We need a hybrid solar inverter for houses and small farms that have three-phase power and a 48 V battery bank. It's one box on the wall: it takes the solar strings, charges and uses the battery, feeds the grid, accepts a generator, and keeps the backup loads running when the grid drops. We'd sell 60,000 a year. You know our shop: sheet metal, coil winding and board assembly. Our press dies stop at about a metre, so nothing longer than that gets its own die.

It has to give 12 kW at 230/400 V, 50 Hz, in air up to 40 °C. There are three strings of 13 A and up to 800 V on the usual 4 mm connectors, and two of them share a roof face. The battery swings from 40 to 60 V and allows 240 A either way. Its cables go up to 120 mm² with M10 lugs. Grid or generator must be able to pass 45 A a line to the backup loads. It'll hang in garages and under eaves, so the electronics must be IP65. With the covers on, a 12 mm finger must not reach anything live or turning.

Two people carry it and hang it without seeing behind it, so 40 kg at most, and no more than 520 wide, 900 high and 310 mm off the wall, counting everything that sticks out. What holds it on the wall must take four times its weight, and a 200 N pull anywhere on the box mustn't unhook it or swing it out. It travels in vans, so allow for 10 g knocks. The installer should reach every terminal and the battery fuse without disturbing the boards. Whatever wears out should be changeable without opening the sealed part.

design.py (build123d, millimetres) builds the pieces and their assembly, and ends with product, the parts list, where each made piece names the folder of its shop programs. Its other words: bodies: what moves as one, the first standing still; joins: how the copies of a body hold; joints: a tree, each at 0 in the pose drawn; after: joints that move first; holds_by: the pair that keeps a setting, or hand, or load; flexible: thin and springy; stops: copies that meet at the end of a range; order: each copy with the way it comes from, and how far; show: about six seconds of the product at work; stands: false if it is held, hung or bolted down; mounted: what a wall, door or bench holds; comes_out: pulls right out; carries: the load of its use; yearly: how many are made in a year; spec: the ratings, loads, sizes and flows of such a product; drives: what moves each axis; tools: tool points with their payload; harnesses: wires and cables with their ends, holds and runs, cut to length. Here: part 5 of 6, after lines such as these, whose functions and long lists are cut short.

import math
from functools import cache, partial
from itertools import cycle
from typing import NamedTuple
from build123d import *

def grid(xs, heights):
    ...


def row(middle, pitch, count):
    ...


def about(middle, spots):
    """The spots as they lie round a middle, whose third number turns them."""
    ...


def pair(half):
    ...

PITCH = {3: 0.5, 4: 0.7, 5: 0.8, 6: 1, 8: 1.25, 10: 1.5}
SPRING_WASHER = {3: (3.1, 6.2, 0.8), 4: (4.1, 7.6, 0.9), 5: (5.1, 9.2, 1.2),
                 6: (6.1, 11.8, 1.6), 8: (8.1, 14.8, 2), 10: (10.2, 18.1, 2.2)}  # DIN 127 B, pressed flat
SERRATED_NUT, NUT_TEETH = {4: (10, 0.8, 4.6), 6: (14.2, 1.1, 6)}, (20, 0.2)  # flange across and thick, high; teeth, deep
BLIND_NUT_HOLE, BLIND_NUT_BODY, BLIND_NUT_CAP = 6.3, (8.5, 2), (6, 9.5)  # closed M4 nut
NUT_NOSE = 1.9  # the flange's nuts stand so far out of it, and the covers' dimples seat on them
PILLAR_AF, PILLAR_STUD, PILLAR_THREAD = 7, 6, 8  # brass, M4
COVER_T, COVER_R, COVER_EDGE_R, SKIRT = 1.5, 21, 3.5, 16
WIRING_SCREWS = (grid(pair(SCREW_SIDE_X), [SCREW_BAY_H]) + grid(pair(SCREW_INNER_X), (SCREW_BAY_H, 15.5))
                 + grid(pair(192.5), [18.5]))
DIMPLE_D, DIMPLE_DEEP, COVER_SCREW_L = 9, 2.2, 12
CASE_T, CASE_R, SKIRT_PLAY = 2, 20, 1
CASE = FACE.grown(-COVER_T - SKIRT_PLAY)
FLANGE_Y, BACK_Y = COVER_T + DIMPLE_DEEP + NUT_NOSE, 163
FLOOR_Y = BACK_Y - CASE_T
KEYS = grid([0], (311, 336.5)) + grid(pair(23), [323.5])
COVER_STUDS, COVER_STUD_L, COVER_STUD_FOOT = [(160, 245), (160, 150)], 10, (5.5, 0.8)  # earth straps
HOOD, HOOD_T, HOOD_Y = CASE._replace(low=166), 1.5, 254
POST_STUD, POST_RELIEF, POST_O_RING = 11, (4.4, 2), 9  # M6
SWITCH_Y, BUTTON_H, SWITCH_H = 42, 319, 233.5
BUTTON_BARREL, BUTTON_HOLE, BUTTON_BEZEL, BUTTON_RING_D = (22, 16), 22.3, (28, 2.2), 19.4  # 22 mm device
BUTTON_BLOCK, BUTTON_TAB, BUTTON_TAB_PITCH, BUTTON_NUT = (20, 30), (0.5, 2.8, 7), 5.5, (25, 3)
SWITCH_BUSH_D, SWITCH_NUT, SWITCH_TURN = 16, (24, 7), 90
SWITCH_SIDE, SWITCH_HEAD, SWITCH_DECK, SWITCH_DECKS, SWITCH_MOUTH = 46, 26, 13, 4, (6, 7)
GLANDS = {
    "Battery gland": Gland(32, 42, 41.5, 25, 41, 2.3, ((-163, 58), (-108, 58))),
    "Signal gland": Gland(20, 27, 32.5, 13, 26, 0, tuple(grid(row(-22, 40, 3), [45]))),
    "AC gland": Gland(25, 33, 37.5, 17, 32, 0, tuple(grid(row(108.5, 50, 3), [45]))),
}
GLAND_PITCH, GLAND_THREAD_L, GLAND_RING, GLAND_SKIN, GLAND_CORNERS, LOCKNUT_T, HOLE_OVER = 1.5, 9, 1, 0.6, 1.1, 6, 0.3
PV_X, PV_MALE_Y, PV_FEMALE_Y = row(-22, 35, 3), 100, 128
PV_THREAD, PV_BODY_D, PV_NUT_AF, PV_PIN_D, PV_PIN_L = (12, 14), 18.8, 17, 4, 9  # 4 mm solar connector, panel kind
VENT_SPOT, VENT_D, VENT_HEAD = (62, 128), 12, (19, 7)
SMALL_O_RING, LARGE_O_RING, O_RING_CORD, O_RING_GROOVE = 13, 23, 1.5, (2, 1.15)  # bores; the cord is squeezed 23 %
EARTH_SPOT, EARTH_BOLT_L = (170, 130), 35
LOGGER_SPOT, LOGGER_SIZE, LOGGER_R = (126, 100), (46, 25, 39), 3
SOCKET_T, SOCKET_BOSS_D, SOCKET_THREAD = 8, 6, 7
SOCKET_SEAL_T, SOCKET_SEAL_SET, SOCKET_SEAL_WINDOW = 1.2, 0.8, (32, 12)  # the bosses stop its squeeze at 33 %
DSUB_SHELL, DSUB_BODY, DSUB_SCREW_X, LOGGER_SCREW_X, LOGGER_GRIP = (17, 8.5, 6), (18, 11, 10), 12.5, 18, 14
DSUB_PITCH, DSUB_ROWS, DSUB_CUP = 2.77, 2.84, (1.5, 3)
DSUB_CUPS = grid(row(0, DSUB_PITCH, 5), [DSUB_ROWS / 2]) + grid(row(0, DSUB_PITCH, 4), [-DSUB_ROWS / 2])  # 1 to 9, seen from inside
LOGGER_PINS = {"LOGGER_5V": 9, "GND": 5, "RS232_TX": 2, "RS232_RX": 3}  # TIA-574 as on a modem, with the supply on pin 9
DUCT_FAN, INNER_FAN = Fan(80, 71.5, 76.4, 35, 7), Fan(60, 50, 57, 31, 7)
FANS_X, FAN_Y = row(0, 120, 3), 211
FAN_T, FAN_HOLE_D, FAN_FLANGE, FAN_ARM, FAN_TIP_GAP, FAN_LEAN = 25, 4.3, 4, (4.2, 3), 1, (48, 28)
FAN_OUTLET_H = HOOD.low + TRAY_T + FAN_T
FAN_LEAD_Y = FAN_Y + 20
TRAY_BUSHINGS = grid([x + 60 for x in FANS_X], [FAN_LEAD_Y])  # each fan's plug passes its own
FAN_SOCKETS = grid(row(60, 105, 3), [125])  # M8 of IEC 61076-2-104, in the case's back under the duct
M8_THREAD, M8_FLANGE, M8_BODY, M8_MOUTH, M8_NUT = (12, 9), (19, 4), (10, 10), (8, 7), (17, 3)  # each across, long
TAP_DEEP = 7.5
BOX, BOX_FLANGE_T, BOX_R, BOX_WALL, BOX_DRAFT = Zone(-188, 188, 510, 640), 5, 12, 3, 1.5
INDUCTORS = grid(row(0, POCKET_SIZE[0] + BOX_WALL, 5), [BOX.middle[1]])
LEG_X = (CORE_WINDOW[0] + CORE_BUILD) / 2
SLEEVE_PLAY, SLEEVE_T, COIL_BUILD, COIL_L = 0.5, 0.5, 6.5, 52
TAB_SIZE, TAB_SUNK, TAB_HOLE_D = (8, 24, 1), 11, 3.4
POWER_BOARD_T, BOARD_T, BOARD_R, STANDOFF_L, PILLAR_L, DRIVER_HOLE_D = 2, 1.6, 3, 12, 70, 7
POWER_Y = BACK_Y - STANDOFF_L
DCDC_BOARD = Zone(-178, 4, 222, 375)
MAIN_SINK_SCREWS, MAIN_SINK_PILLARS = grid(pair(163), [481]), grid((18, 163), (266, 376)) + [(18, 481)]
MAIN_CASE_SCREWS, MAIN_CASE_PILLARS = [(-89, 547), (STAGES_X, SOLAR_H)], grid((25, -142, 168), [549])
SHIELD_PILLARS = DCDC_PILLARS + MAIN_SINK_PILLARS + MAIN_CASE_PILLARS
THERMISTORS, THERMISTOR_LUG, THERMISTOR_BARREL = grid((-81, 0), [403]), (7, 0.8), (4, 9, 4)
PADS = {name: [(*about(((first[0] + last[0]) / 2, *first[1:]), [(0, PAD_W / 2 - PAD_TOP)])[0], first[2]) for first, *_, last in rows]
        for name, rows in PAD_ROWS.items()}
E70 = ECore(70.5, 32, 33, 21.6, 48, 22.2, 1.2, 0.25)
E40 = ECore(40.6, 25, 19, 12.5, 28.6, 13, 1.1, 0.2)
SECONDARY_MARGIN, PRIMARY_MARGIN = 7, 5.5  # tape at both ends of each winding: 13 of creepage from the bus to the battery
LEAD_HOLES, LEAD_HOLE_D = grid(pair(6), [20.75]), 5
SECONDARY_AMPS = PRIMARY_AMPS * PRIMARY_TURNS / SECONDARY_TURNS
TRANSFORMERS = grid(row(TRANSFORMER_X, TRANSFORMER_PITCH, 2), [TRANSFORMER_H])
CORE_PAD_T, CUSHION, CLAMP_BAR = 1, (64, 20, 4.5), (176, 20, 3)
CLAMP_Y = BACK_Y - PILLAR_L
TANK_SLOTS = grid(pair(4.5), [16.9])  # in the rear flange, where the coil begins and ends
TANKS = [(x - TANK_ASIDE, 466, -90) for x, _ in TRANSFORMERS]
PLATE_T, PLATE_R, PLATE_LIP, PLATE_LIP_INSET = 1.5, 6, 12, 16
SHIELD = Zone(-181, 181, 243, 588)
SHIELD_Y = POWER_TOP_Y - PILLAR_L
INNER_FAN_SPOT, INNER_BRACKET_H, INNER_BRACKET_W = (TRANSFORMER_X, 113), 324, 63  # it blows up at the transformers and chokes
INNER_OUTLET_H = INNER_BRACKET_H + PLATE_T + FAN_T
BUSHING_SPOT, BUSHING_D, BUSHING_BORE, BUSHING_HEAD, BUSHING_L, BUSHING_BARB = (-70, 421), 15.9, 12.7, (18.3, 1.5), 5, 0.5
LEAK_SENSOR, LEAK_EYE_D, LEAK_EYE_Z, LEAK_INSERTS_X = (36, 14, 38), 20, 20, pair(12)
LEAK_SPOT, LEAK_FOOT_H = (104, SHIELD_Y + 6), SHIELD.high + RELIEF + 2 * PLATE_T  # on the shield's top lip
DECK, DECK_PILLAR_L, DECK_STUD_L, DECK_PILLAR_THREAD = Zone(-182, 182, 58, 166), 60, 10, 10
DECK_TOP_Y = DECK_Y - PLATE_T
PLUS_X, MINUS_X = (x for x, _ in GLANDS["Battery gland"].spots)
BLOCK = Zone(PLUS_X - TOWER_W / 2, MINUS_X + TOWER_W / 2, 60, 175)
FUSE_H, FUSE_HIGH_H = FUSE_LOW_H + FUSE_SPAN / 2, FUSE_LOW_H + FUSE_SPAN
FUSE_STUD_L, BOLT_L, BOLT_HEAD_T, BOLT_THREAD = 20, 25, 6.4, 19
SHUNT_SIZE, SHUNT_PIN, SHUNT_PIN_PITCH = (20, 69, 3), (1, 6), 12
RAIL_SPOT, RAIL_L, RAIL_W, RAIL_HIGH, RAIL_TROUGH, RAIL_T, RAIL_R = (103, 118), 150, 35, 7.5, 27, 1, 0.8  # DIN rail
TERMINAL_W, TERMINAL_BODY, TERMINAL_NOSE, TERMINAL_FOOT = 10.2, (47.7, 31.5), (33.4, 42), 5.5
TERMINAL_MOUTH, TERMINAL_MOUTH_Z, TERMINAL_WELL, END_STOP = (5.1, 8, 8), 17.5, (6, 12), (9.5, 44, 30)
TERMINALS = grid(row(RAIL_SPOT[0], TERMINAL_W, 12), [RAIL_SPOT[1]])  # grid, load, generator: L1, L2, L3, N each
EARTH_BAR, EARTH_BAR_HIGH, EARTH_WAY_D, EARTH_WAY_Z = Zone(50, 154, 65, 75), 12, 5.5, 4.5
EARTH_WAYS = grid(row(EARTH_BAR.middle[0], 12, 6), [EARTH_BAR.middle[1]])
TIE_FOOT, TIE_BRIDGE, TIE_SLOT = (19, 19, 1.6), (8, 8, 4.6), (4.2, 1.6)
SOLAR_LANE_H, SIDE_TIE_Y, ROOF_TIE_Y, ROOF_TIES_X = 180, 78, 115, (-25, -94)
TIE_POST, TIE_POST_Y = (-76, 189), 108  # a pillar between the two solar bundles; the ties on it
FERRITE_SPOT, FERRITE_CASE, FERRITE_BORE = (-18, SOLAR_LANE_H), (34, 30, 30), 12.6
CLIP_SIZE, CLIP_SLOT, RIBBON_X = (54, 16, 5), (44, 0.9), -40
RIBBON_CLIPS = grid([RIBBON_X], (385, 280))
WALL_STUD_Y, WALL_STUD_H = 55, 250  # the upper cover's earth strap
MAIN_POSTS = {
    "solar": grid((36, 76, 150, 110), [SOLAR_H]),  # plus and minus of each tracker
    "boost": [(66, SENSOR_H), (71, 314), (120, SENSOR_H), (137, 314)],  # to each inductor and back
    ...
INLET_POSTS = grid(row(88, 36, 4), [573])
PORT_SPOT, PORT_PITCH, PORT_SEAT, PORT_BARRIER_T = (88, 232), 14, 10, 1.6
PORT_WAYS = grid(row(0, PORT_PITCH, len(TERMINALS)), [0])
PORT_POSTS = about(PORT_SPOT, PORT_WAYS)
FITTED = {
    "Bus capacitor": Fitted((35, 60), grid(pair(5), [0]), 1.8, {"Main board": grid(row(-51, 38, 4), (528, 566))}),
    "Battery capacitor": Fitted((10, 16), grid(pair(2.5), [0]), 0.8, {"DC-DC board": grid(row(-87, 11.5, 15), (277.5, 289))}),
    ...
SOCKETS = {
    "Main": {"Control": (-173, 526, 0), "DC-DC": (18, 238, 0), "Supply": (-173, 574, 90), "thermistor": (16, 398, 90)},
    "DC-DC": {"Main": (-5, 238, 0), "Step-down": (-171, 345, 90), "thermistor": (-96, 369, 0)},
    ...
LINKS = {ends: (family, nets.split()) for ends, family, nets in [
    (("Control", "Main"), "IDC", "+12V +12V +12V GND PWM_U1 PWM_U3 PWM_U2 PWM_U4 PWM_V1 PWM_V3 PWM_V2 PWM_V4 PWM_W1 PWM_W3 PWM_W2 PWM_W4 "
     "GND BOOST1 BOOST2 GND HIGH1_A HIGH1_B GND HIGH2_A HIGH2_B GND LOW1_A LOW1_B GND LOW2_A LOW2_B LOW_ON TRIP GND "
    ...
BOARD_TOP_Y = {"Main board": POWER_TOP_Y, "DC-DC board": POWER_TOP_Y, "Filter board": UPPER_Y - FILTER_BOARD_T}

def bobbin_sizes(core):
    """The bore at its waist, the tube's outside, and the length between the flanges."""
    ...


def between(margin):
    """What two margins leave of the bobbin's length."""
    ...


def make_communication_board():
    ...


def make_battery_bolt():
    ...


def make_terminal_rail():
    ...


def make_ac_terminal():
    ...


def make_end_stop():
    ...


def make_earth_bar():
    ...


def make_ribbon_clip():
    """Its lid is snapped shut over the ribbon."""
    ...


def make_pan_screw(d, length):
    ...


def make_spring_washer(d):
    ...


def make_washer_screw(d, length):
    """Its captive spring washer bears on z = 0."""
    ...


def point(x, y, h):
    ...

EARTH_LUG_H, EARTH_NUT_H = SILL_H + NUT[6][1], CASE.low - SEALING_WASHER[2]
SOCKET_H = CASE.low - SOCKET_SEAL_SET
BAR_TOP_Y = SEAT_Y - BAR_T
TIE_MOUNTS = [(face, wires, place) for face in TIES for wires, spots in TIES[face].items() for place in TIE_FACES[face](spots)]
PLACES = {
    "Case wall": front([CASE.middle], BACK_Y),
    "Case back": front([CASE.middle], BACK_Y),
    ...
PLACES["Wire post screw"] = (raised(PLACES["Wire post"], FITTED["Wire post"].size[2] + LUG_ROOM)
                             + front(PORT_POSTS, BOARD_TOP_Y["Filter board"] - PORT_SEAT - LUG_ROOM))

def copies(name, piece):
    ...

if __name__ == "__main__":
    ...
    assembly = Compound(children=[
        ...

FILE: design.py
        *copies("Battery lock washer", make_spring_washer(10)),  # Battery lock washer
        *copies("Battery bolt", make_battery_bolt()),  # Battery bolt
        *copies("Communication board", make_communication_board()),  # Communication board
        *copies("Communication screw", make_pan_screw(4, 8)),  # Communication screw
        *copies("Terminal rail", make_terminal_rail()),  # Terminal rail
        *copies("Rail screw", make_pan_screw(4, 8)),  # Rail screw
        *copies("AC terminal", make_ac_terminal()),  # AC terminal
        *copies("End stop", make_end_stop()),  # End stop
        *copies("Earth bar", make_earth_bar()),  # Earth bar
        *copies("Earth bar screw", make_pan_screw(4, 16)),  # Earth bar screw
        *copies("Earth way screw", make_pan_screw(4, 10)),  # Earth way screw
        *copies("Wire post screw", make_washer_screw(4, 8)),  # Wire post screw
        *copies("Ribbon clip", make_ribbon_clip()),  # Ribbon clip
    ])


# ---------------------------------------------------------------- product
def each(*names):
    return [f"{name}-{k + 1}" for name in names for k in range(len(PLACES[name]))]


def made(name, material, finish, **more):
    return name, {"folder": name.lower().replace(" ", "_").replace("-", "_"), "material": material, "finish": finish, **more}


def bought(what, material, finish, grams, *threads):
    return {"bought": what, "material": material, "finish": finish, "grams": grams, **({"threads": list(threads)} if threads else {})}


def standard(what, finish="zinc steel"):
    return {"bought": what, "finish": finish}


def thread(male, d, start, end, pitch=None, x=0, y=0):
    return {"male": male, "d": d, "pitch": pitch or PITCH[d], "from": [x, y, start], "to": [x, y, end]}


def locknut(d):
    return bought(f"nylon locknut M{d} x 1.5", "pa6", BLACK, 1.2, thread(False, d, 0, LOCKNUT_T, GLAND_PITCH))


def lock_washer(d, grams, steel="zinc steel"):
    return bought("spring lock washer M{}, DIN 127 B, {} x {} x {}".format(d, *SPRING_WASHER[d]), steel, steel, grams)


def washer_screw(d, length, grams):
    return bought(f"pan head screw M{d} x {length} with captive spring washer, DIN 6900", "steel", "zinc steel", grams,
                  thread(True, d, 0, SPRING_WASHER[d][2] - length))


def serrated_nut(d, grams):
    return bought(f"serrated flange nut M{d}, class 8, zinc plated", "steel, class 8", "zinc steel", grams, thread(False, d, 0, SERRATED_NUT[d][2]))


def pillar(length, grams):
    return bought(f"male-female hexagon standoff M4 x {length} + 6, 7 across flats, brass", "brass", "brass", grams,
                  thread(True, 4, 0, -PILLAR_STUD), thread(False, 4, length, length - PILLAR_THREAD))


def solder_post(name, d, amps, grams):
    top = FITTED[name].size[2]
    return bought(f"board screw terminal M{d}, {amps} A", "brass", "tin", grams, thread(False, d, top, 0.4))


def gland_pieces(name, gland):
    what, grams = f"long-dome cable gland M{gland.thread} x 1.5, cable to {gland.cable} mm, nylon, IP68", gland.flats ** 2 / 100
    return {f"{name} body": bought(what, "pa6", BLACK, grams, thread(True, gland.thread, GLAND_RING, -GLAND_THREAD_L, GLAND_PITCH)),
            f"{name} seal": bought(what, "rubber", "black rubber", 0.4 * grams),
            f"{name} dome": bought(what, "pa6", BLACK, 0.8 * grams),
            f"{name} locknut": bought(what, "pa6", BLACK, 0.3 * grams, thread(False, gland.thread, 0, LOCKNUT_T, GLAND_PITCH))}


def joined(firsts, seconds, how):
    """Each of the first copies with its share of the second."""
    return [[first, seconds[k * len(seconds) // len(firsts)], how] for k, first in enumerate(firsts)]


def fitted_on(board_name):
    names = []
    for name, part in FITTED.items():
        boards = [on for on, spots in part.spots.items() for _ in spots]
        names += [copy for copy, on in zip(each(name), boards) if on == board_name]
    return names


def mounts_on(*faces):
    return [mount for mount, (face, _, _) in zip(each("Tie mount"), TIE_MOUNTS) if face in faces]


FORWARD, BACKWARD, UP, DOWN, LEFT, RIGHT = (0, -1, 0), (0, 1, 0), (0, 0, 1), (0, 0, -1), (-1, 0, 0), (1, 0, 0)
OUT = 200  # far enough to clear the case


def put(names, way=FORWARD, travel=OUT):
    return {"put": names, "from": way, "travel": travel}


def led(names, *moves):
    """Put in through a mouth of the case, then shifted: the moves run from the piece's place outward."""
    return {"put": names, "path": [*moves, (0, -OUT, 0)]}


def group(name, first, *steps):
    return {"group": name, "steps": [{"put": first}, *steps]}


def in_place(names, how):
    return {"put": names, "in_place": how}


def halves(name):
    """The left and the right copies."""
    names = each(name)
    return names[:len(names) // 2], names[len(names) // 2:]


def inductor_steps(k):
    def two(name):
        return each(name)[2 * k:2 * k + 2]
    coils = group(f"coils {k + 1}", [f"Coil link-{k + 1}"], put(two("Inductor coil"), UP), put(two("Coil tab"), UP))
    spacers = each("Gap spacer")[4 * k:4 * k + 4]
    legs = [put(names, UP) for names in (spacers[2:], two("Inductor block"), spacers[:2], two("Coil sleeve"))]
    return group(f"inductor {k + 1}", two("Inductor core")[1:], *legs, coils, put([f"@coils {k + 1}"], UP),
                 put(two("Inductor core")[:1], UP), in_place([f"Core band-{k + 1}"], "tied"))  # drawn tight and shut by a crimped seal


def transformer_steps(k):
    (lower, upper), ferrules, margins = (each(name)[2 * k:2 * k + 2] for name in ("Transformer core", "Primary ferrule", "Primary margin"))
    inner = [[f"{name}-{k + 1}"] for name in ("Secondary margin", "Lead margin", "Secondary winding", "Winding barrier")]
    windings = [in_place(names, "wound") for names in (*inner, margins, [f"Primary winding-{k + 1}"])]
    return group(f"transformer {k + 1}", [f"Transformer bobbin-{k + 1}"], *windings, put(ferrules, DOWN), put([lower], BACKWARD), put([upper]))


def tank_steps(k):
    choke, saddle, (lower, upper) = f"tank choke {k + 1}", f"saddle {k + 1}", each("Tank core")[2 * k:2 * k + 2]
    windings = [in_place([f"Tank {name}-{k + 1}"], "wound") for name in ("winding", "barrier")]
    return [group(choke, [f"Tank bobbin-{k + 1}"], *windings, put([lower], BACKWARD), put([upper])),
            group(saddle, [f"Tank saddle-{k + 1}"], put([f"Tank cushion-{k + 1}"])), put([f"@{choke}"], BACKWARD), put([f"@{saddle}"], BACKWARD)]


def handle_steps(k, way):
    posts, pins, rings, nuts = (halves(f"Handle {name}")[k] for name in ("post", "pin", "O-ring", "nut"))
    inward = (-way[0], 0, 0)
    return [group(f"handle {k + 1}", [f"Handle bail-{k + 1}"], put(posts, inward), put(pins[:1], DOWN), put(pins[1:], UP), put(rings, inward)),
            put([f"@handle {k + 1}"], way), led(nuts, (50 * inward[0], 0, 0))]


def gland_steps(name, way):
    return [put([f"{name} {part}-{k + 1}" for part in ("body", "seal", "dome")], way) for k in range(len(PLACES[f"{name} body"]))]


# ---------------------------------------------------------------- wiring; a place is (x, depth, height)
LINES = {"L1": "brown", "L2": "black", "L3": "grey", "N": "blue"}
PORTS = {"Grid": "GRID", "Load": "LOAD", "Generator": "GEN"}
STRING_AMPS, PHASE_AMPS, THROUGH_AMPS, LOGIC_AMPS, FAN_AMPS, SIGNAL_AMPS = 13, 27, 45, 3.5, 0.18, 0.01
TRACKERS = {1: (6, 2 * STRING_AMPS), 2: (4, STRING_AMPS)}  # mm2, amps
BUNDLE_D, SLEEVE_D = 12.4, 3.5
POST_Y = {name: y - FITTED["Wire post"].size[2] for name, y in BOARD_TOP_Y.items()}
LUG_Y = POST_Y["Main board"] - 3  # a wire's middle at its lug
LANE_Y, RISER_Y, SECONDARY_Y, BOW_Y, FRONT_Y = 106, 125, 90, 50, 36  # lanes under the shield, and in front of it
RETURN_LOOP_H, LEG_LOOP_H, UNDER_SWITCH_H = 618, 628, TIE_POST[1]
TABS_X = [x + dx for x, _ in INDUCTORS for dx in pair(LEG_X)]
EYE_Y, EYE_H = BACK_Y + TAB_SUNK - TAB_SIZE[1] + TAB_SIZE[0] / 2, BOX.middle[1] + COIL_L / 2 + TAB_SIZE[2]
POLES_X = [CASE.left + CASE_T + SWITCH_HEAD + (k + 0.5) * SWITCH_DECK for k in range(SWITCH_DECKS)]
SWITCH_OUT_Y, SWITCH_IN_Y = row(SWITCH_Y, SWITCH_SIDE / 2, 2)
SWITCH_FORK_X, STRINGS_FORK, BOOST_FORK = POLES_X[-1] + 28, (PV_X[0], 138, 80), (44, 100, 334)
# Free lengths of the branches, from their forks
STRING_LEADS, POLE_LEADS, TRACKER_LEADS = (74, 61, 86, 74, 110, 102), (80, 66, 52, 38), (77, 58, 125, 85)
BOOST_LEADS, TAB_LEADS, OUTLET_LEADS, INLET_LEADS = (92, 65, 122, 100), (75, 95), (76, 58, 76, 95), (90, 55, 40, 59)
START_LEAD, CHOKE_LEAD, TANK_LEAD, FINISH_LEAD = 75, 31, 42, 112
SPLICE_SPOT, SPLICE_Y = (19, 54), 107  # from each transformer's middle
PORT_LEADS = (88, 86, 85, 83, 82, 81, 80, 79, 78, 78, 78, 78)
# Each phase's tabs out and back, its lane between the other leads, and the free lengths out and back
PHASE_LEADS = {"U": (4, 5, 47, 280, 60), "V": (7, 6, TABS_X[7], 246, 62), "W": (8, 9, TABS_X[8], 246, 62)}
UNDER_SHIELD, OVER_SHIELD = "Shield pillar-1", "Shield screw-1"  # the steps after which wires are laid there


def end(on, by, place, out, **more):
    return {"on": on, "by": by, "at": point(*place), "out": out, **more}


def plug(board_name, other, **more):
    return {"board": f"{board_name} board-1", "ref": f"J{list(SOCKETS[board_name]).index(other) + 1}", **more}


def lug(spot, out, board_name="Main board", **more):
    posts = [(on, post) for on, spots in FITTED["Wire post"].spots.items() for post in spots]
    return end(each("Wire post")[posts.index((board_name, spot))], "ring M4", (spot[0], POST_Y[board_name], spot[1]), out, row=FORWARD, **more)


def coil_end(k):
    """The tabs count from the left."""
    tabs = sorted(zip(each("Coil tab"), PLACES["Coil tab"]), key=lambda tab: tab[1].position.X)
    return end(tabs[k][0], "solder", (TABS_X[k], EYE_Y, EYE_H), UP)


def poles(y):
    return {f"pole{k}": end("DC switch body-1", "ferrule", (x, y, SWITCH_H - SWITCH_SIDE / 2), DOWN, after="DC switch nut-1")
            for k, x in enumerate(POLES_X)}


def hold(place, along, **more):
    return {"at": point(*place), "along": along, **more}


def ties(wires, d, along):
    """The holds of a bundle of that diameter on its tie mounts."""
    mounts = [(mount, place) for mount, (_, held, place) in zip(each("Tie mount"), TIE_MOUNTS) if held == wires]
    return {f"tie{k}": {"tie": mount, "at": list((place * Location((0, 0, TIE_BRIDGE[2] + d / 2))).position), "along": along}
            for k, (mount, place) in enumerate(mounts)}


def beside(pillar_copy, spot, y, hand, along):
    """The hold of a bundle that is tied to a pillar's left (-1) or right side."""
    return hold((spot[0] + hand * (PILLAR_AF + BUNDLE_D + 1.2) / 2, y, spot[1]), along, tie=pillar_copy)


def run(*via, **more):
    """Ends and holds by name, each followed by the free length and the places that the fitter leads it past."""
    return {"via": [point(*step) if isinstance(step, tuple) else step for step in via], **more}


def branches(fork, names, lengths, **more):
    return [run(fork, length, name, **more) for name, length in zip(names, lengths)]


def harness(name, after, ends, holds, runs, **conductors):
    return {"name": name, "after": after, "ends": ends, "holds": holds or {}, "runs": runs, **conductors}


def lead(name, after, first, last, via, wire, holds=None, **more):
    """A single wire: its net, its kind and its current."""
    return harness(name, after, {"a": first, "b": last}, holds, [run("a", *via, "b", **more)], wires=[[wire[0], "a.1", "b.1", *wire[1:]]])


def link(name, after, boards, via, wires, far=None, holds=None, far_pins=None, **more):
    """From a board's socket to another's, or to the far end: pin for pin, unless each net's far pin is given."""
    return harness(name, after, {"a": plug(*boards), "b": far or plug(*boards[::-1])}, holds, [run("a", *via, "b", **more)],
                   wires=[[net, f"a.{k}", f"b.{far_pins[net] if far_pins else k}", *wire]
                          for k, (net, wire) in enumerate(zip(LINKS[boards][1], wires), 1)])


def coloured(size, amps, colours="red black"):
    return [(f"{size} {colour}", amps) for colour in colours.split()]


def solar_inlet():
    """Two strings share twin ferrules in the first tracker's poles of the switch; the third has the second tracker's."""
    sockets = {f"{sign}{k}": end(f"Solar {piece}-{k}", "ferrule", (x, y, CASE.low + PV_THREAD[1]), UP)
               for k, x in enumerate(PV_X, 1) for sign, piece, y in (("plus", "plug", PV_MALE_Y), ("minus", "socket", PV_FEMALE_Y))}
    mouths = poles(SWITCH_IN_Y)
    holds = {"strings": hold(STRINGS_FORK, UP), **ties("strings", BUNDLE_D, UP),
             "pillar": beside("Tie post-1", TIE_POST, TIE_POST_Y, -1, FORWARD), "switch": hold((SWITCH_FORK_X, SWITCH_IN_Y, UNDER_SWITCH_H), LEFT)}
    runs = [*branches("strings", sockets, STRING_LEADS), *branches("switch", mouths, POLE_LEADS),
            run("strings", 58, "tie0", 90, "pillar", 63, "switch", cover="ties")]
    wires = [[f"SOLAR{pole // 2 + 1}{'+-'[pole % 2]}", f"{name}.1", f"pole{pole}.1", *wire]
             for name, pole, wire in zip(sockets, (0, 1, 0, 1, 2, 3), cycle(coloured("4 mm2", STRING_AMPS)))]
    return harness("Solar inlet", "Deck pillar-1", sockets | mouths, holds, runs, wires=wires)


def tracker_wires(nets, colours, start, finish):
    wires = [(net.format(k), wire) for k, (mm2, amps) in TRACKERS.items()
             for net, wire in zip(nets, coloured(f"{mm2} mm2 silicone", amps, colours))]
    return [[net, f"{start}{k}.1", f"{finish}{k}.1", *wire] for k, (net, wire) in enumerate(wires)]


def solar_outlet():
    mouths, posts = poles(SWITCH_OUT_Y), {f"post{k}": lug(spot, DOWN) for k, spot in enumerate(MAIN_POSTS["solar"])}
    holds = {"switch": hold((SWITCH_FORK_X, SWITCH_OUT_Y, UNDER_SWITCH_H), RIGHT), "pillar": beside("Tie post-1", TIE_POST, TIE_POST_Y, 1, BACKWARD),
             "ferrite": hold((FERRITE_SPOT[0], FLOOR_Y - FERRITE_CASE[2] / 2, SOLAR_LANE_H), RIGHT, by="Ferrite clamp-1"),
             **ties("trackers", BUNDLE_D, RIGHT)}
    runs = [*branches("switch", mouths, POLE_LEADS), *map(run, ("ferrite", "tie0", "tie0", "tie0"), TRACKER_LEADS, posts),
            run("switch", 95, "pillar", 72, "ferrite", 70, "tie0", cover="ties")]
    return harness("Solar outlet", "Deck pillar-1", mouths | posts, holds, runs,
                   wires=tracker_wires(("PV{}", "BUS_MINUS"), "red black", "pole", "post"))


def boost_leads():
    """The bundle is tied slantwise to three of the shield's pillars, and then to the roof."""
    posts = {f"post{k}": lug(spot, (UP, LEFT)[k % 2]) for k, spot in enumerate(MAIN_POSTS["boost"])}
    tabs = {f"tab{k}": coil_end(k) for k in range(len(posts))}
    holds = ties("boost", BUNDLE_D, LEFT) | {"posts": hold(BOOST_FORK, (-0.5, -0.3, 1))}
    for k, (spot, slant) in enumerate(zip(MAIN_SINK_PILLARS[2::2] + MAIN_CASE_PILLARS[:1], cycle(pair(-0.6)))):
        holds[f"pillar{k}"] = beside(each("Shield pillar")[SHIELD_PILLARS.index(spot)], spot, LANE_Y, 1, (0, slant, 1))
    runs = [*branches("posts", posts, BOOST_LEADS),
            *branches("tie0", ("tab3", "tab2"), TAB_LEADS), *branches("tie1", ("tab1", "tab0"), TAB_LEADS),
            run("posts", 50, "pillar0", 110, "pillar1", 73, "pillar2", 130, "tie0", ROOF_TIES_X[0] - ROOF_TIES_X[1], "tie1", cover="ties")]
    return harness("Boost leads", UNDER_SHIELD, posts | tabs, holds, runs,
                   wires=tracker_wires(("COIL{}", "NODE{}"), "red white", "post", "tab"))


def phase_leads():
    for phase, colour, leg, post in zip(PHASE_LEADS, LINES.values(), MAIN_POSTS["leg"], MAIN_POSTS["return"]):
        out, back, x, out_l, back_l = PHASE_LEADS[phase]
        wire = f"6 mm2 silicone {colour}", PHASE_AMPS
        way_back = [back_l, (post[0], LUG_Y, RETURN_LOOP_H), (TABS_X[back], EYE_Y, RETURN_LOOP_H)]
        way_out = [out_l, (leg[0], LUG_Y, 455), (x, LANE_Y, 510), (x, LANE_Y, 548), (x, RISER_Y, 575), (x, RISER_Y, LEG_LOOP_H),
                   (TABS_X[out], EYE_Y, LEG_LOOP_H)]
        yield lead(f"Return {phase}", UNDER_SHIELD, lug(post, UP), coil_end(back), way_back, (f"RETURN_{phase}", *wire), dressed=True)
        yield lead(f"Leg {phase}", UNDER_SHIELD, lug(leg, UP), coil_end(out), way_out, (f"LEG_{phase}", *wire), dressed=True)


def secondary_leads():
    """The litz wires' own ends, sleeved: from each secondary through its choke to one post, and straight to the other.

    Secondary and choke meet in a hot-crimped splice under two layers of shrink tube, away from the cores and the clamp bar.
    """
    top_y, posts = BACK_Y - CORE_PAD_T - E70.high - between(SECONDARY_MARGIN) / 2, MAIN_POSTS["secondary"]
    choke_y = CLAMP_Y + E40.high + (bobbin_sizes(E40)[2] + LEAD_HOLE_D) / 2
    litz = "4 mm2 flex white", round(SECONDARY_AMPS)  # triple-insulated litz of 3.3 and 3.9 mm2 in a sleeve
    for k, (middle, tank, tank_post, arm_post) in enumerate(zip(TRANSFORMERS, TANKS, posts[0::2], posts[1::2]), 1):
        _, (x, h) = holes = about(middle, LEAD_HOLES)
        (splice_x, splice_h), = about(middle, [SPLICE_SPOT])
        start, finish = (end(f"Secondary winding-{k}", "lead", (hole[0], top_y, h), FORWARD) for hole in holes)
        inlet, outlet = (end(f"Tank winding-{k}", "lead", (slot[0], choke_y, slot[1]), RIGHT) for slot in about(tank, TANK_SLOTS))
        splice = {"by": "splice", "at": point(splice_x, SPLICE_Y, splice_h)}
        arch = (x, SECONDARY_Y, h), (arm_post[0], SECONDARY_Y, h + 16), (arm_post[0], LUG_Y, h + 42)
        yield lead(f"Secondary {k} start", "Clamp screw-1", start, splice | {"along": FORWARD, "mates": f"Choke {k} start.b"},
                   [START_LEAD, (splice_x, SECONDARY_Y, splice_h)], (f"SECONDARY{k}", *litz), cover="shrink")
        yield lead(f"Choke {k} start", "Clamp screw-1", inlet, splice | {"along": BACKWARD, "mates": f"Secondary {k} start.b"},
                   [CHOKE_LEAD], (f"SECONDARY{k}", *litz), cover="shrink")
        yield lead(f"Secondary {k} tank", "Clamp screw-1", outlet, lug(tank_post, DOWN), [TANK_LEAD], (f"TANK{k}", *litz))
        yield lead(f"Secondary {k} finish", "Clamp screw-1", finish, lug(arm_post, DOWN), [FINISH_LEAD, *arch], (f"ARM{k}B", *litz), dressed=True)

def inverter_lines():
    """They are screwed to the main board before the shield goes in, and then led through the leakage sensor to the filter board."""
    outlets = {f"out{line}": lug(spot, UP) for line, spot in zip(LINES, MAIN_POSTS["outlet"])}
    inlets = {f"in{line}": lug(spot, UP, "Filter board", after=OVER_SHIELD) for line, spot in zip(LINES, INLET_POSTS)}
    (x, middle_y), thick = LEAK_SPOT, LEAK_SENSOR[1]
    eye = {name: hold((x, y, LEAK_FOOT_H + LEAK_EYE_Z), FORWARD, after=OVER_SHIELD)
           for name, y in zip(("before", "behind"), row(middle_y, thick, 2))}
    runs = [*branches("behind", outlets, OUTLET_LEADS), run("behind", thick, "before"), *branches("before", inlets, INLET_LEADS)]
    wires = [[net, f"out{line}.1", f"in{line}.1", f"6 mm2 silicone {colour}", PHASE_AMPS]
             for net, (line, colour) in zip(("AC1", "AC2", "AC3", "BUS_MID>AC4"), LINES.items())]
    return harness("Inverter lines", UNDER_SHIELD, outlets | inlets, eye, runs, wires=wires)


def port_leads():
    ways = [(f"{port} {line}", f"{net}{k}", colour) for port, net in PORTS.items() for k, (line, colour) in enumerate(LINES.items(), 1)]
    for (name, net, colour), post, terminal, (x, h), length in zip(ways, PORT_POSTS, each("AC terminal"), TERMINALS, PORT_LEADS):
        seat = post[0], BOARD_TOP_Y["Filter board"] - PORT_SEAT, post[1]
        yield lead(name, OVER_SHIELD, end("Port strip-1", "ring M4", seat, DOWN, row=FORWARD, mm2=10),  # sleeved ring lugs 8-4 of JIS C 2805
                   end(terminal, "ferrule", (x, DECK_TOP_Y - RAIL_HIGH - TERMINAL_MOUTH_Z, h + TERMINAL_BODY[0] / 2), UP),
                   [length], (net, f"10 mm2 silicone {colour}", THROUGH_AMPS))


def earth_leads():
    way_y, foot, strap = DECK_TOP_Y - EARTH_WAY_Z, COVER_STUD_FOOT[1], ("PE", "2.5 mm2 flex green-yellow")
    (strap_x, _), (bolt_x, _) = EARTH_WAYS[2::3]
    upper, lower = (end(stud, "ring M4", (x, COVER_T + foot, h), LEFT, row=BACKWARD)
                    for stud, (x, h) in zip(each("Cover earth stud"), COVER_STUDS))
    wall = end("Wall earth stud-1", "ring M4", (CASE.right - CASE_T - foot, WALL_STUD_Y, WALL_STUD_H), DOWN, row=LEFT)
    yield lead("Earth", "Deck screw-1", end("Earth bolt-1", "ring M6", (*EARTH_SPOT, EARTH_LUG_H), LEFT, row=UP),
               end("Earth bar-1", "ferrule", (bolt_x, way_y, EARTH_BAR.low), DOWN),
               [98, (bolt_x, EARTH_SPOT[1], 16), (bolt_x, way_y, 30)], ("PE", "10 mm2 green-yellow"))
    yield lead("Upper cover strap", OVER_SHIELD, wall, upper, [150, (170, FRONT_Y, 222), (120, 25, 235)], strap)
    yield lead("Wiring cover strap", "Upper cover screw-1", end("Earth bar-1", "ferrule", (strap_x, way_y, EARTH_BAR.high), UP), lower,
               [64, "tie0", 330, (172, 60, 70), (120, FRONT_Y, 50), (70, FRONT_Y, 100), (100, 25, 145)], strap,
               ties("strap", SLEEVE_D, RIGHT))


def ribbons():
    clips = {f"clip{k}": hold((x, SHIELD_Y - PLATE_T - CLIP_SIZE[2] / 2, h), DOWN, by=clip, row=RIGHT)
             for k, (clip, (x, h)) in enumerate(zip(each("Ribbon clip"), RIBBON_CLIPS))}
    beside_shield = SHIELD.left - 12, LANE_Y, SOCKETS["Main"]["Control"][1]
    for boards, exits, steps, via, holds in (
            (("Main", "DC-DC"), (LEFT, RIGHT), (UNDER_SHIELD, UNDER_SHIELD), [20], None),
            (("Control", "Main"), (LEFT, LEFT), (OVER_SHIELD, UNDER_SHIELD), [120, beside_shield], None),
            (("Control", "Filter"), (RIGHT, LEFT), (OVER_SHIELD, OVER_SHIELD), [30], None),
            (("Control", "Communication"), (DOWN, UP), (OVER_SHIELD, OVER_SHIELD), [65, "clip0", 105, "clip1", 124], clips)):
        plugs = {"a": plug(*boards, exit=exits[0], after=steps[0]), "b": plug(*boards[::-1], exit=exits[1])}
        cores = [[net, str(k), str(k), "grey", 0.4 if net.startswith(("+12V", "GND", "COIL")) else SIGNAL_AMPS]
                 for k, net in enumerate(LINKS[boards][1], 1)]
        yield harness("Ribbon {} to {}".format(*boards), steps[1], plugs, holds, [run("a", *via, "b")],
                      cables=[{"kind": f"ribbon {len(cores)}-way", "from": "a", "to": "b", "cores": cores}])


def supply_leads():
    data = coloured("AWG26", SIGNAL_AMPS, "yellow green")
    cups_h = SOCKET_H + DSUB_BODY[2] + DSUB_CUP[1]
    cups = {str(pin): point(*cup, cups_h) for pin, cup in enumerate(about(LOGGER_SPOT, DSUB_CUPS), 1)}
    logger = end("Logger socket-1", "solder", (*LOGGER_SPOT, cups_h), UP, pins=cups)
    yield link("Bus feed", UNDER_SHIELD, ("Main", "Supply"), [80, "tie0", 70, "tie1", 135, (-180, FRONT_Y, 420)],
               coloured("AWG20 silicone", 0.1), holds=ties("bus feed", SLEEVE_D + 1, DOWN), cover="sleeve")
    yield link("Battery feed", UNDER_SHIELD, ("DC-DC", "Step-down"), [90, "tie0", 80, (-178, FRONT_Y, 292)],
               coloured("AWG22", 1.2), holds=ties("battery feed", SLEEVE_D, FORWARD), cover="twisted")
    yield link("Flyback outlet", OVER_SHIELD, ("Supply", "Step-down"), [55], coloured("AWG18", LOGIC_AMPS, "red black black"))
    yield link("Mains supply", OVER_SHIELD, ("Filter", "Step-down"), [115, (RIBBON_X, FRONT_Y, 300)], coloured("AWG18", 2.5), cover="twisted")
    yield link("Logic supply", OVER_SHIELD, ("Step-down", "Control"), [148, (-85, FRONT_Y, 330), (-95, FRONT_Y, 415)],
               coloured("AWG18", LOGIC_AMPS), cover="twisted")
    yield link("Display", OVER_SHIELD, ("Control", "Display"), [135, (-50, 45, 410), "tie0", 150, (-20, 50, 285)],
               coloured("AWG26", 0.2) + data, holds=ties("display", SLEEVE_D, DOWN), cover="sleeve")
    yield link("Logger", "Deck screw-1", ("Communication", "logger"), [150, (32, 70, 85), (38, 85, 16), "tie0", 65, (112, 96, 28)],
               coloured("AWG26", 0.3) + data, logger, ties("logger", SLEEVE_D, RIGHT), LOGGER_PINS, cover="sleeve")


def sensor_leads():
    back_x = CASE.left + BUTTON_BLOCK[1]
    tabs = about((SWITCH_Y, BUTTON_H), grid(pair(BUTTON_TAB_PITCH), [0]) + grid([0], pair(BUTTON_TAB_PITCH)))
    pins = {str(k): point(back_x, *tab) for k, tab in enumerate(tabs, 1)}
    yield link("Button", OVER_SHIELD, ("Step-down", "button"), [40], coloured("AWG24", 0.02, "white grey red black"),
               end("Button body-1", "spade 2.8", (back_x, SWITCH_Y, BUTTON_H), RIGHT, pins=pins))
    tail, gap_h = 0.7 * THERMISTOR_LUG[0] + THERMISTOR_BARREL[1], DCDC_BOARD.high + 6
    for name, sensor, (x, h) in zip(("DC-DC", "Main"), each("Thermistor"), THERMISTORS):
        yield link(f"{name} thermistor", "Power board screw-1", (name, "thermistor"), [75, (x, RISER_Y, gap_h), (x, POWER_Y, gap_h)],
                   coloured("AWG26 PTFE", SIGNAL_AMPS, "black black"),
                   end(sensor, "lead", (x, BACK_Y - THERMISTOR_BARREL[2] / 2, h - tail), DOWN, pitch=1.2, row=RIGHT))
    flank = LEAK_SPOT[0] - LEAK_SENSOR[0] / 2, LEAK_SPOT[1], LEAK_FOOT_H + SLEEVE_D
    yield link("Leakage", OVER_SHIELD, ("Control", "leakage"), [148, (-25, BOW_Y, 590), (20, 76, 600)],
               coloured("AWG26", 0.03) + coloured("AWG26", SIGNAL_AMPS, "white blue"),
               end("Leakage sensor-1", "lead", flank, LEFT, pitch=1, row=BACKWARD), cover="sleeve")
    tips = MINUS_X, BAR_TOP_Y - SHUNT_SIZE[2] - SHUNT_PIN[1], FUSE_H
    yield link("Shunt", "Fuse nut-1", ("Communication", "shunt"), [80, (BLOCK.right, FRONT_Y, FUSE_H)],
               coloured("AWG24", SIGNAL_AMPS, "white blue"),
               end("Battery shunt-1", "solder", tips, FORWARD, pitch=SHUNT_PIN_PITCH, row=UP), cover="twisted")


FAN_WIRES = coloured("AWG26", FAN_AMPS) + coloured("AWG26", SIGNAL_AMPS, "yellow")


def inner_fan_lead():
    """It is tied and plugged on the bench, before the shield goes in."""
    (x, y), (bushing_x, bushing_h) = INNER_FAN_SPOT, BUSHING_SPOT
    fan = end("Inner fan frame-1", "lead", (x + INNER_FAN.side / 2, y, INNER_OUTLET_H - FAN_ARM[1] / 2), RIGHT, pitch=1, row=BACKWARD)
    return link("Inner fan", "Board screw-1", ("Control", "inner fan"), [110, (bushing_x, BOW_Y, bushing_h), (bushing_x, SHIELD_Y, bushing_h), "tie0", 55],
                FAN_WIRES, fan, ties("inner fan", SLEEVE_D, DOWN), cover="twisted")


def fan_leads():
    """Each fan's own cable passes the tray and is plugged in outside the case; the sockets' leads go on to the board."""
    nets, lead_h = LINKS["Communication", "fans"][1], FAN_OUTLET_H - FAN_FLANGE / 2
    sockets = {}
    for k, (fan_x, bushing, (x, h)) in enumerate(zip(FANS_X, TRAY_BUSHINGS, FAN_SOCKETS), 1):
        sockets[f"socket{k}"] = end(f"Fan socket-{k}", "lead", (x, FLOOR_Y - M8_BODY[1], h), FORWARD, pitch=1.5, row=UP)
        ends = {"a": end(f"Fan frame-{k}", "lead", (fan_x + DUCT_FAN.side / 2, FAN_LEAD_Y, lead_h), RIGHT, pitch=1, row=BACKWARD),
                "b": end(f"Fan socket-{k}", "M8 3", (x, FLOOR_Y + M8_THREAD[1], h), BACKWARD, row=RIGHT, after="Tray screw-1")}
        cores = [[net, str(pin), str(pin), colour, amps]
                 for pin, (net, colour, (_, amps)) in enumerate(zip(nets[3 * k - 3:], ("brown", "blue", "black"), FAN_WIRES), 1)]
        yield harness(f"Fan {k}", "Fan screw-1", ends, None, [run("a", 95, (*bushing, HOOD.low), "b")],
                      cables=[{"kind": "3x0.14 cable", "from": "a", "to": "b", "cores": cores}])
    holds = {"back": ties("fan sockets", SLEEVE_D + 1, UP)["tie0"], "deck": ties("fans", SLEEVE_D + 1, LEFT)["tie0"] | {"after": "Deck screw-1"}}
    runs = [*branches("back", sockets, (150, 50, 120), cover="twisted"),
            run("back", 125, (75, RISER_Y, 180), (72, 92, 178), "deck", 70, (24, 70, 148), "board", cover="sleeve")]
    wires = [[net, f"socket{k // 3 + 1}.{k % 3 + 1}", f"board.{k + 1}", *FAN_WIRES[k % 3]] for k, net in enumerate(nets)]
    yield harness("Fans", "Deck pillar-1", sockets | {"board": plug("Communication", "fans", after="Deck screw-1")}, holds, runs, wires=wires)


# ---------------------------------------------------------------- the product as a whole
WHITE, BLACK, STAINLESS, BOARD, FERRITE = "#e6e6e6 paint", "black plastic", "stainless steel", "#1f6b3a plastic", "#35373a plastic"
SHEET, GALVANISED, STRUCTURAL, COPPER = "aluminium 5052-H32", "galvanised steel DX51D", "structural steel S355", "copper ETP"
FAN = "sealed axial fan 80 x 80 x 25 with brushless hub motor, 12 V 2.2 W, 64 m3/h, with cable and M8 plug"
FAN_SOCKET = "panel socket M8, 3 pins, rear mounting, with leads, IP67"
SMALL_FAN = "axial fan 60 x 60 x 25 with brushless hub motor, 12 V 1.8 W, 38 m3/h"
BUTTON = "wide-bezel panel push button 22 mm, latching, flush, 5 A, lit 12 V, IP65"
DC_SWITCH = "rotary DC isolator switch, 4 poles, 1000 V 40 A, with snap mechanism and detents, IP66"
KEY_SWITCH = "tactile switch 6 x 6 x 9, surface mount, 1.6 N"
LOGGER = "plug-in wireless data logger 5 V 1.5 W with antenna"
SIDES = ("left", "right")
FAN_NUMBERS, KEY_NUMBERS = range(1, len(FANS_X) + 1), range(1, len(KEYS) + 1)
SCREWS_OUT = {f"cover screw {k + 1}": 360 * math.ceil(COVER_SCREW_L / PITCH[4]) for k in range(len(WIRING_SCREWS))}

product = {
    "name": "Three-phase hybrid solar inverter, 12 kW",
    "yearly": 60000,
    "pieces": {
        **dict([
            made("Case wall", SHEET, WHITE),
            made("Case back", SHEET, WHITE),
            made("Case flange", SHEET, WHITE),
            made("Upper cover", SHEET, WHITE),
            made("Wiring cover", SHEET, WHITE),
            made("Upper gasket", "foam", "black rubber"),
            made("Wiring gasket", "foam", "black rubber"),
            made("Overlay", "PET", "#dcdfde plastic"),
            made("Window pane", "PC", "clear"),
            made("Display frame", "PBT-GF30 V0", "light grey plastic"),
            made("Screen gasket", "foam", "black rubber"),
            made("Keypad", "silicone", "#dcdfde plastic"),
            made("Hood", SHEET, WHITE),
            made("Back panel", SHEET, WHITE),
            made("Hanger", STRUCTURAL, "zinc steel"),  # paint could hold it partway down the hooks
            made("Wall bracket", STRUCTURAL, "zinc steel"),
            made("Wall stay", STRUCTURAL, "zinc steel"),
            made("Fan tray", SHEET, WHITE),
            made("Handle post", "stainless steel 303", STAINLESS, threads=[thread(True, 6, -POST_RELIEF[1], -POST_STUD)]),
            made("Handle bail", "stainless steel 304", STAINLESS),
            made("Logger gasket", "foam", "black rubber"),
            made("Heat sink", "aluminium 6063-T6", "aluminium"),
            made("Sink gasket", "rubber EPDM", "black rubber"),
            made("Inductor box", "aluminium A380", WHITE),
            made("Box gasket", "rubber EPDM", "black rubber"),
            made("Inductor core", "amorphous iron ribbon", "steel"),
            made("Inductor block", "powder core iron", FERRITE),
            made("Gap spacer", "G10 laminate", "#b9c48a plastic"),
            made("Coil sleeve", "insulation winding", "#e8dcc0 plastic"),
            made("Inductor coil", "copper winding", "copper"),
            made("Coil tab", COPPER, "tin"),
            made("Coil link", COPPER, "tin"),
            made("Coil cradle", "PBT-GF30 V0", BLACK),
            made("Potting", "cast polyurethane", "dark grey plastic"),
            made("Core pad", "silicone", "#8fa9c4 plastic"),
            made("Transformer core", "ceramic ferrite MnZn", FERRITE),
            made("Transformer bobbin", "PBT-GF30 V0", BLACK),
            made("Secondary winding", "copper winding", "copper"),
            made("Winding barrier", "insulation winding", "#e0b62c plastic"),
            *[made(f"{name} margin", "insulation winding", "#e8dcc0 plastic") for name in ("Secondary", "Lead", "Primary")],
            made("Primary winding", "copper winding", "copper"),
            made("Primary ferrule", COPPER, "tin"),
            made("Core cushion", "foam", "#b5532f plastic"),
            made("Clamp bar", SHEET, "aluminium"),
            made("Tank core", "ceramic ferrite MnZn", FERRITE),
            made("Tank bobbin", "PBT-GF30 V0", BLACK),
            made("Tank winding", "copper winding", "copper"),
            made("Tank barrier", "insulation winding", "#e0b62c plastic"),
            made("Tank cushion", "foam", "#b5532f plastic"),
            made("Tank saddle", SHEET, "aluminium"),
            *[made(name, "ceramic Al2O3", "white plastic") for name in PADS],
            made("Choke base", "G10 laminate", "#b9c48a plastic"),
            made("Choke core", "ceramic ferrite MnZn", FERRITE),
            made("Choke winding", "copper winding", "copper"),
            made("Flyback core", "ceramic ferrite MnZn", FERRITE),
            made("Flyback bobbin", "PBT-GF30 V0", BLACK),
            made("Flyback winding", "copper winding", "copper"),
            made("Flyback tape", "insulation winding", "#e0b62c plastic"),
            made("Flyback bias winding", "copper winding", "copper"),
            made("Flyback barrier", "insulation winding", "#e0b62c plastic"),
            made("Flyback secondary", "copper winding", "copper"),
            made("Flyback outer barrier", "insulation winding", "#e0b62c plastic"),
            made("Flyback outer winding", "copper winding", "copper"),
            made("Flyback outer tape", "insulation winding", "#e0b62c plastic"),
            made("Shield plate", SHEET, "aluminium"),
            made("Inner fan bracket", GALVANISED, "zinc steel"),
            made("Insulating sheet", "polyester film", "white plastic"),
            made("Terminal deck", GALVANISED, "zinc steel"),
            made("Battery block", "PA6-GF30 V0", BLACK),
            made("Terminal bar", COPPER, "tin"),
            made("Plus busbar", COPPER, "tin"),
            made("Minus busbar", COPPER, "tin"),
            made("Terminal rail", GALVANISED, "zinc steel"),
            made("Earth bar", "brass C360", "brass"),
            *[made(f"{name} board", "FR4", BOARD) for name in SOCKETS],
        ]),
        "Fan frame": bought(FAN, "pbt, glass-filled", BLACK, 43.5),
        "Fan rotor": bought(FAN, "pbt, glass-filled, on a steel ring magnet", "dark grey plastic", 30),
        "Inner fan frame": bought(SMALL_FAN, "pbt, glass-filled", BLACK, 37.7),
        "Inner fan rotor": bought(SMALL_FAN, "pbt, glass-filled, on a steel ring magnet", "dark grey plastic", 26),
        **dict.fromkeys(("Fan screw", "Inner fan screw"),
                        bought("self-tapping fan screw 5 x 8", "stainless steel 304", STAINLESS, 2.5, thread(True, 5, 0, -8, -1.6))),
        "Fan socket": bought(FAN_SOCKET, "nickel brass", "nickel", 14, thread(True, M8_THREAD[0], 0, -M8_THREAD[1], 1)),
        "Fan socket nut": bought(FAN_SOCKET, "nickel brass", "nickel", 3, thread(False, M8_THREAD[0], 0, M8_NUT[1], 1)),
        "Button body": bought(BUTTON, "stainless steel 304", STAINLESS, 30, thread(True, BUTTON_BARREL[0], 0, -BUTTON_BARREL[1], 1)),
        "Button cap": bought(BUTTON, "stainless steel 304", STAINLESS, 4.8),
        "Button nut": bought(BUTTON, "nickel brass", "nickel", 5, thread(False, BUTTON_BARREL[0], 0, BUTTON_NUT[1], 1)),
        "DC switch body": bought(DC_SWITCH, "PA6-GF30 V0", "dark grey plastic", 190, thread(True, SWITCH_BUSH_D, -CASE_T, SWITCH_NUT[1], 1.5)),
        "DC switch shaft": bought(DC_SWITCH, "stainless steel 304", STAINLESS, 10),
        "DC switch nut": bought("sealing nut M16 x 1.5", "pa6", BLACK, 2, thread(False, SWITCH_BUSH_D, 0, SWITCH_NUT[1], 1.5)),
        "DC knob": bought("isolator wing knob for a 5.5 square shaft", "pa6", BLACK, 12),
        "Key switch": bought(KEY_SWITCH, "pa6", BLACK, 0.25),
        "Key plunger": bought(KEY_SWITCH, "pom", "grey plastic", 0.03),
        "Screen": bought("colour LCD module 3.5 inch, 3.3 V 0.5 W", "glass", "white plastic", 45),
        "Lamp lens": bought("barbed press-in light pipe 4 x 12.5, green", "PC", "#3da639 plastic", 0.15),
        "Alarm lens": bought("barbed press-in light pipe 4 x 12.5, frosted", "PC", "white plastic", 0.15),
        **{part: entry for name, gland in GLANDS.items() for part, entry in gland_pieces(name, gland).items()},
        "Solar plug": bought("solar panel connector, male, 1000 V 30 A", "pa6", BLACK, 11, thread(True, PV_THREAD[0], 0, -PV_THREAD[1], GLAND_PITCH)),
        "Solar socket": bought("solar panel connector, female, 1000 V 30 A", "pa6", BLACK, 8, thread(True, PV_THREAD[0], 0, -PV_THREAD[1], GLAND_PITCH)),
        "Solar locknut": locknut(PV_THREAD[0]),
        "Vent": bought("membrane vent M12 x 1.5, IP68", "pa6", BLACK, 3, thread(True, VENT_D, 0, -GLAND_THREAD_L, GLAND_PITCH)),
        "Vent locknut": locknut(VENT_D),
        **dict.fromkeys(("Fitting O-ring", "Fan socket O-ring"), standard(f"ORING {SMALL_O_RING}x{O_RING_CORD}", "black rubber")),
        "Handle O-ring": standard(f"ORING {POST_O_RING}x{O_RING_CORD}", "black rubber"),
        "Switch O-ring": standard(f"ORING {LARGE_O_RING}x{O_RING_CORD}", "black rubber"),
        "Logger socket": bought("D-sub 9 panel socket with sealing flange", "pa6", BLACK, 18,
                                *[thread(False, 3, -SOCKET_SEAL_SET, SOCKET_THREAD - SOCKET_SEAL_SET, x=x) for x in pair(DSUB_SCREW_X)],
                                *[thread(False, 3, SOCKET_T, SOCKET_T - SOCKET_THREAD, x=x) for x in pair(LOGGER_SCREW_X)]),
        "Logger": bought(LOGGER, "PC", BLACK, 45),
        "Antenna": bought(LOGGER, "PC", BLACK, 9),
        "Core band": {**bought("stainless banding strip 12 x 0.3", "stainless steel 304", STAINLESS, 7), "flexible": True},
        "Bobbin pin": bought("knurled coil former pin 1 x 9, tinned", "phosphor bronze", "tin", 0.05),
        "MOSFET": bought("MOSFET 100 V 1.7 mohm, gate-drain charge 34 nC, TO-247", "epoxy", BLACK, 6),
        "IGBT": bought("IGBT 1200 V 40 A with freewheel diode, TO-247", "epoxy", BLACK, 6),
        "Bridge IGBT": bought("high-speed IGBT 650 V 50 A with silicon carbide freewheel diode, TO-247", "epoxy", BLACK, 6),
        "Boost diode": bought("silicon carbide diode 1200 V 20 A, TO-247", "epoxy", BLACK, 6),
        "Device sleeve": bought("polyimide insulating tube 3.1 x 3.5, cut to 9.8", "polyimide film", "#c8822a plastic", 0.03),
        "Thermistor": bought("NTC thermistor 10k in a ring lug M3", "copper", "tin", 1),
        "Bus capacitor": bought("snap-in electrolytic capacitor 560 uF 500 V, 35 x 60, with insulating base", "aluminium", BLACK, 80),
        "Battery capacitor": bought("hybrid polymer electrolytic capacitor 100 uF 80 V, 3.5 A ripple, 10 x 16", "aluminium", "aluminium", 2),
        "Film capacitor": bought("film capacitor 15 uF 900 V, pitch 37.5", "PP", "#b8bcc0 plastic", 36),
        "Filter capacitor": bought("film capacitor 10 uF 350 V AC, pitch 37.5", "PP", "#2858a8 plastic", 36),
        "Resonant capacitor": bought("polypropylene film capacitor 0.18 uF 630 V, double metallised, 5 A, pitch 15", "PP", "#a82820 plastic", 4.5),
        "Safety capacitor": bought("X2 capacitor 2.2 uF 305 V AC, pitch 27.5", "PP", "#e0b62c plastic", 14),
        "Current sensor": bought("Hall current sensor 50 A for boards, 3.3 V", "PBT-GF30", "#2858a8 plastic", 10),
        "Leakage sensor": bought("fluxgate residual-current sensor 600 mA, type B, eye 20, 5 V, with leads", "PBT-GF30", "#2858a8 plastic", 28,
                                 *[thread(False, 3, 0, TAP_DEEP, x=x) for x in LEAK_INSERTS_X]),
        "Relay": bought("power relay 50 A 277 V, contact gap 1.8, coil 12 V 1.2 W, holding at 6 V", "PBT-GF30", BLACK, 38),
        "Varistor": bought("varistor disc 20 mm with built-in thermal fuse, 385 V AC", "epoxy", "#2858a8 plastic", 10),
        "Solar varistor": bought("varistor disc 20 mm with built-in thermal fuse, 895 V DC", "epoxy", "#2858a8 plastic", 14),
        "Solar capacitor": bought("film capacitor 4 uF 900 V, pitch 27.5", "PP", "#b8bcc0 plastic", 14),
        "Balancing resistor": bought("metal film resistor 100 kohm 1 %, 3 W 750 V, leads bent to pitch 22, with ceramic beads", "ceramic Al2O3", "#b5532f plastic", 1.5),
        "Power post": solder_post("Power post", 5, 150, 11),
        "Wire post": solder_post("Wire post", 4, 60, 5),
        "Port strip": bought("barrier terminal strip for boards, 12 ways, pitch 14, M4, 600 V 60 A", "PBT-GF30 V0", BLACK, 95,
                             *[thread(False, 4, PORT_SEAT, PORT_SEAT - PILLAR_THREAD, x=x) for x, _ in PORT_WAYS]),
        "Battery fuse": bought("bolt-down strip fuse 350 A 70 V, M8 at 50.8", "copper", "#d8d4c8 plastic", 24),
        "Battery shunt": bought("busbar shunt 0.1 mohm 300 A, M8 at 50.8", "copper", "copper", 33),
        "Battery insert": bought("mould-in threaded insert M10 x 22, blind", "steel", "zinc steel", 27, thread(False, 10, 0, -BOLT_THREAD)),
        "Fuse stud": bought("mould-in stud M8 x 20", "steel", "zinc steel", 20, thread(True, 8, 0, FUSE_STUD_L)),
        "AC terminal": bought("screw-clamp feed-through terminal for a 35 rail, 10 mm2, 800 V 57 A", "PA6-GF30 V0", "light grey plastic", 14.3),
        "End stop": bought("end clamp for a 35 mm rail", "pa6", "dark grey plastic", 9),
        "Flange nut": bought(f"blind self-clinching nut M4 with a spacer nose of {NUT_NOSE}", "stainless steel 304", STAINLESS, 2.2,
                             thread(False, 4, -CASE_T - NUT_NOSE, BLIND_NUT_CAP[1] - 1)),
        "Back nut": bought("blind self-clinching nut M4", "stainless steel 304", STAINLESS, 2, thread(False, 4, -CASE_T, BLIND_NUT_CAP[1] - 1)),
        "Case standoff": bought("self-clinching standoff M4 x 12, blind, steel", "steel", "zinc steel", 3,
                                thread(False, 4, STANDOFF_L, STANDOFF_L - PILLAR_THREAD)),
        **dict.fromkeys(("Cover earth stud", "Wall earth stud"), bought("weld stud M4 x 10, ISO 13918 PT, aluminium", SHEET, "aluminium", 0.4,
                                                                        thread(True, 4, COVER_STUD_FOOT[1], COVER_STUD_L))),
        **dict.fromkeys(("Shield bushing", "Tray bushing"), bought("snap bushing for a 15.9 hole, bore 12.7, nylon", "pa6", BLACK, 0.6)),
        "Ferrite clamp": bought("split ferrite sleeve for 13 mm cable, in a nylon clamp with a self-adhesive foot", "ferrite", BLACK, 70),
        "Tie mount": bought("self-adhesive cable tie mount 19 x 19, nylon", "pa6", "white plastic", 0.8),
        "Ribbon clip": bought("self-adhesive flat cable clamp for 34 ways, nylon", "pa6", "white plastic", 4),
        "Sink standoff": pillar(STANDOFF_L, 4),
        "Clamp pillar": pillar(PILLAR_L, 25),
        "Shield pillar": pillar(PILLAR_L, 25),
        **dict.fromkeys(("Deck pillar", "Tie post"),
                        bought("brass pillar M4 x 60, tapped at both ends", "brass", "brass", 20,
                               thread(False, 4, 0, DECK_PILLAR_THREAD), thread(False, 4, DECK_PILLAR_L, DECK_PILLAR_L - DECK_PILLAR_THREAD))),
        "Earth sealing washer": bought("thread sealing washer M6 with a bonded rubber lip", "stainless steel 304", STAINLESS, 1),
        "Handle pin": {**bought("slotted spring pin ISO 8752 3 x 16, heavy duty, stainless", "stainless spring steel 301", STAINLESS, 0.53),
                       "flexible": True},
        **dict.fromkeys(("Deck stud", "Shield stud"), standard("STUD M4x10")),
        "Display standoff": standard("STANDOFF M3x14"),
        **dict.fromkeys(("Shield standoff", "Deck standoff"), standard("STANDOFF M4x10")),
        **dict.fromkeys(("Hood nut", "Stay nut", "Deck nut", "Saddle nut"), standard("CLINCH M4")),
        **dict.fromkeys(("Upper cover screw", "Wiring cover screw"), standard("ISO10642 M4x12", STAINLESS)),
        **dict.fromkeys(("Panel screw", "Lock screw", "Hood screw", "Sink screw", "Box screw"), standard("ISO7380 M4x8", STAINLESS)),
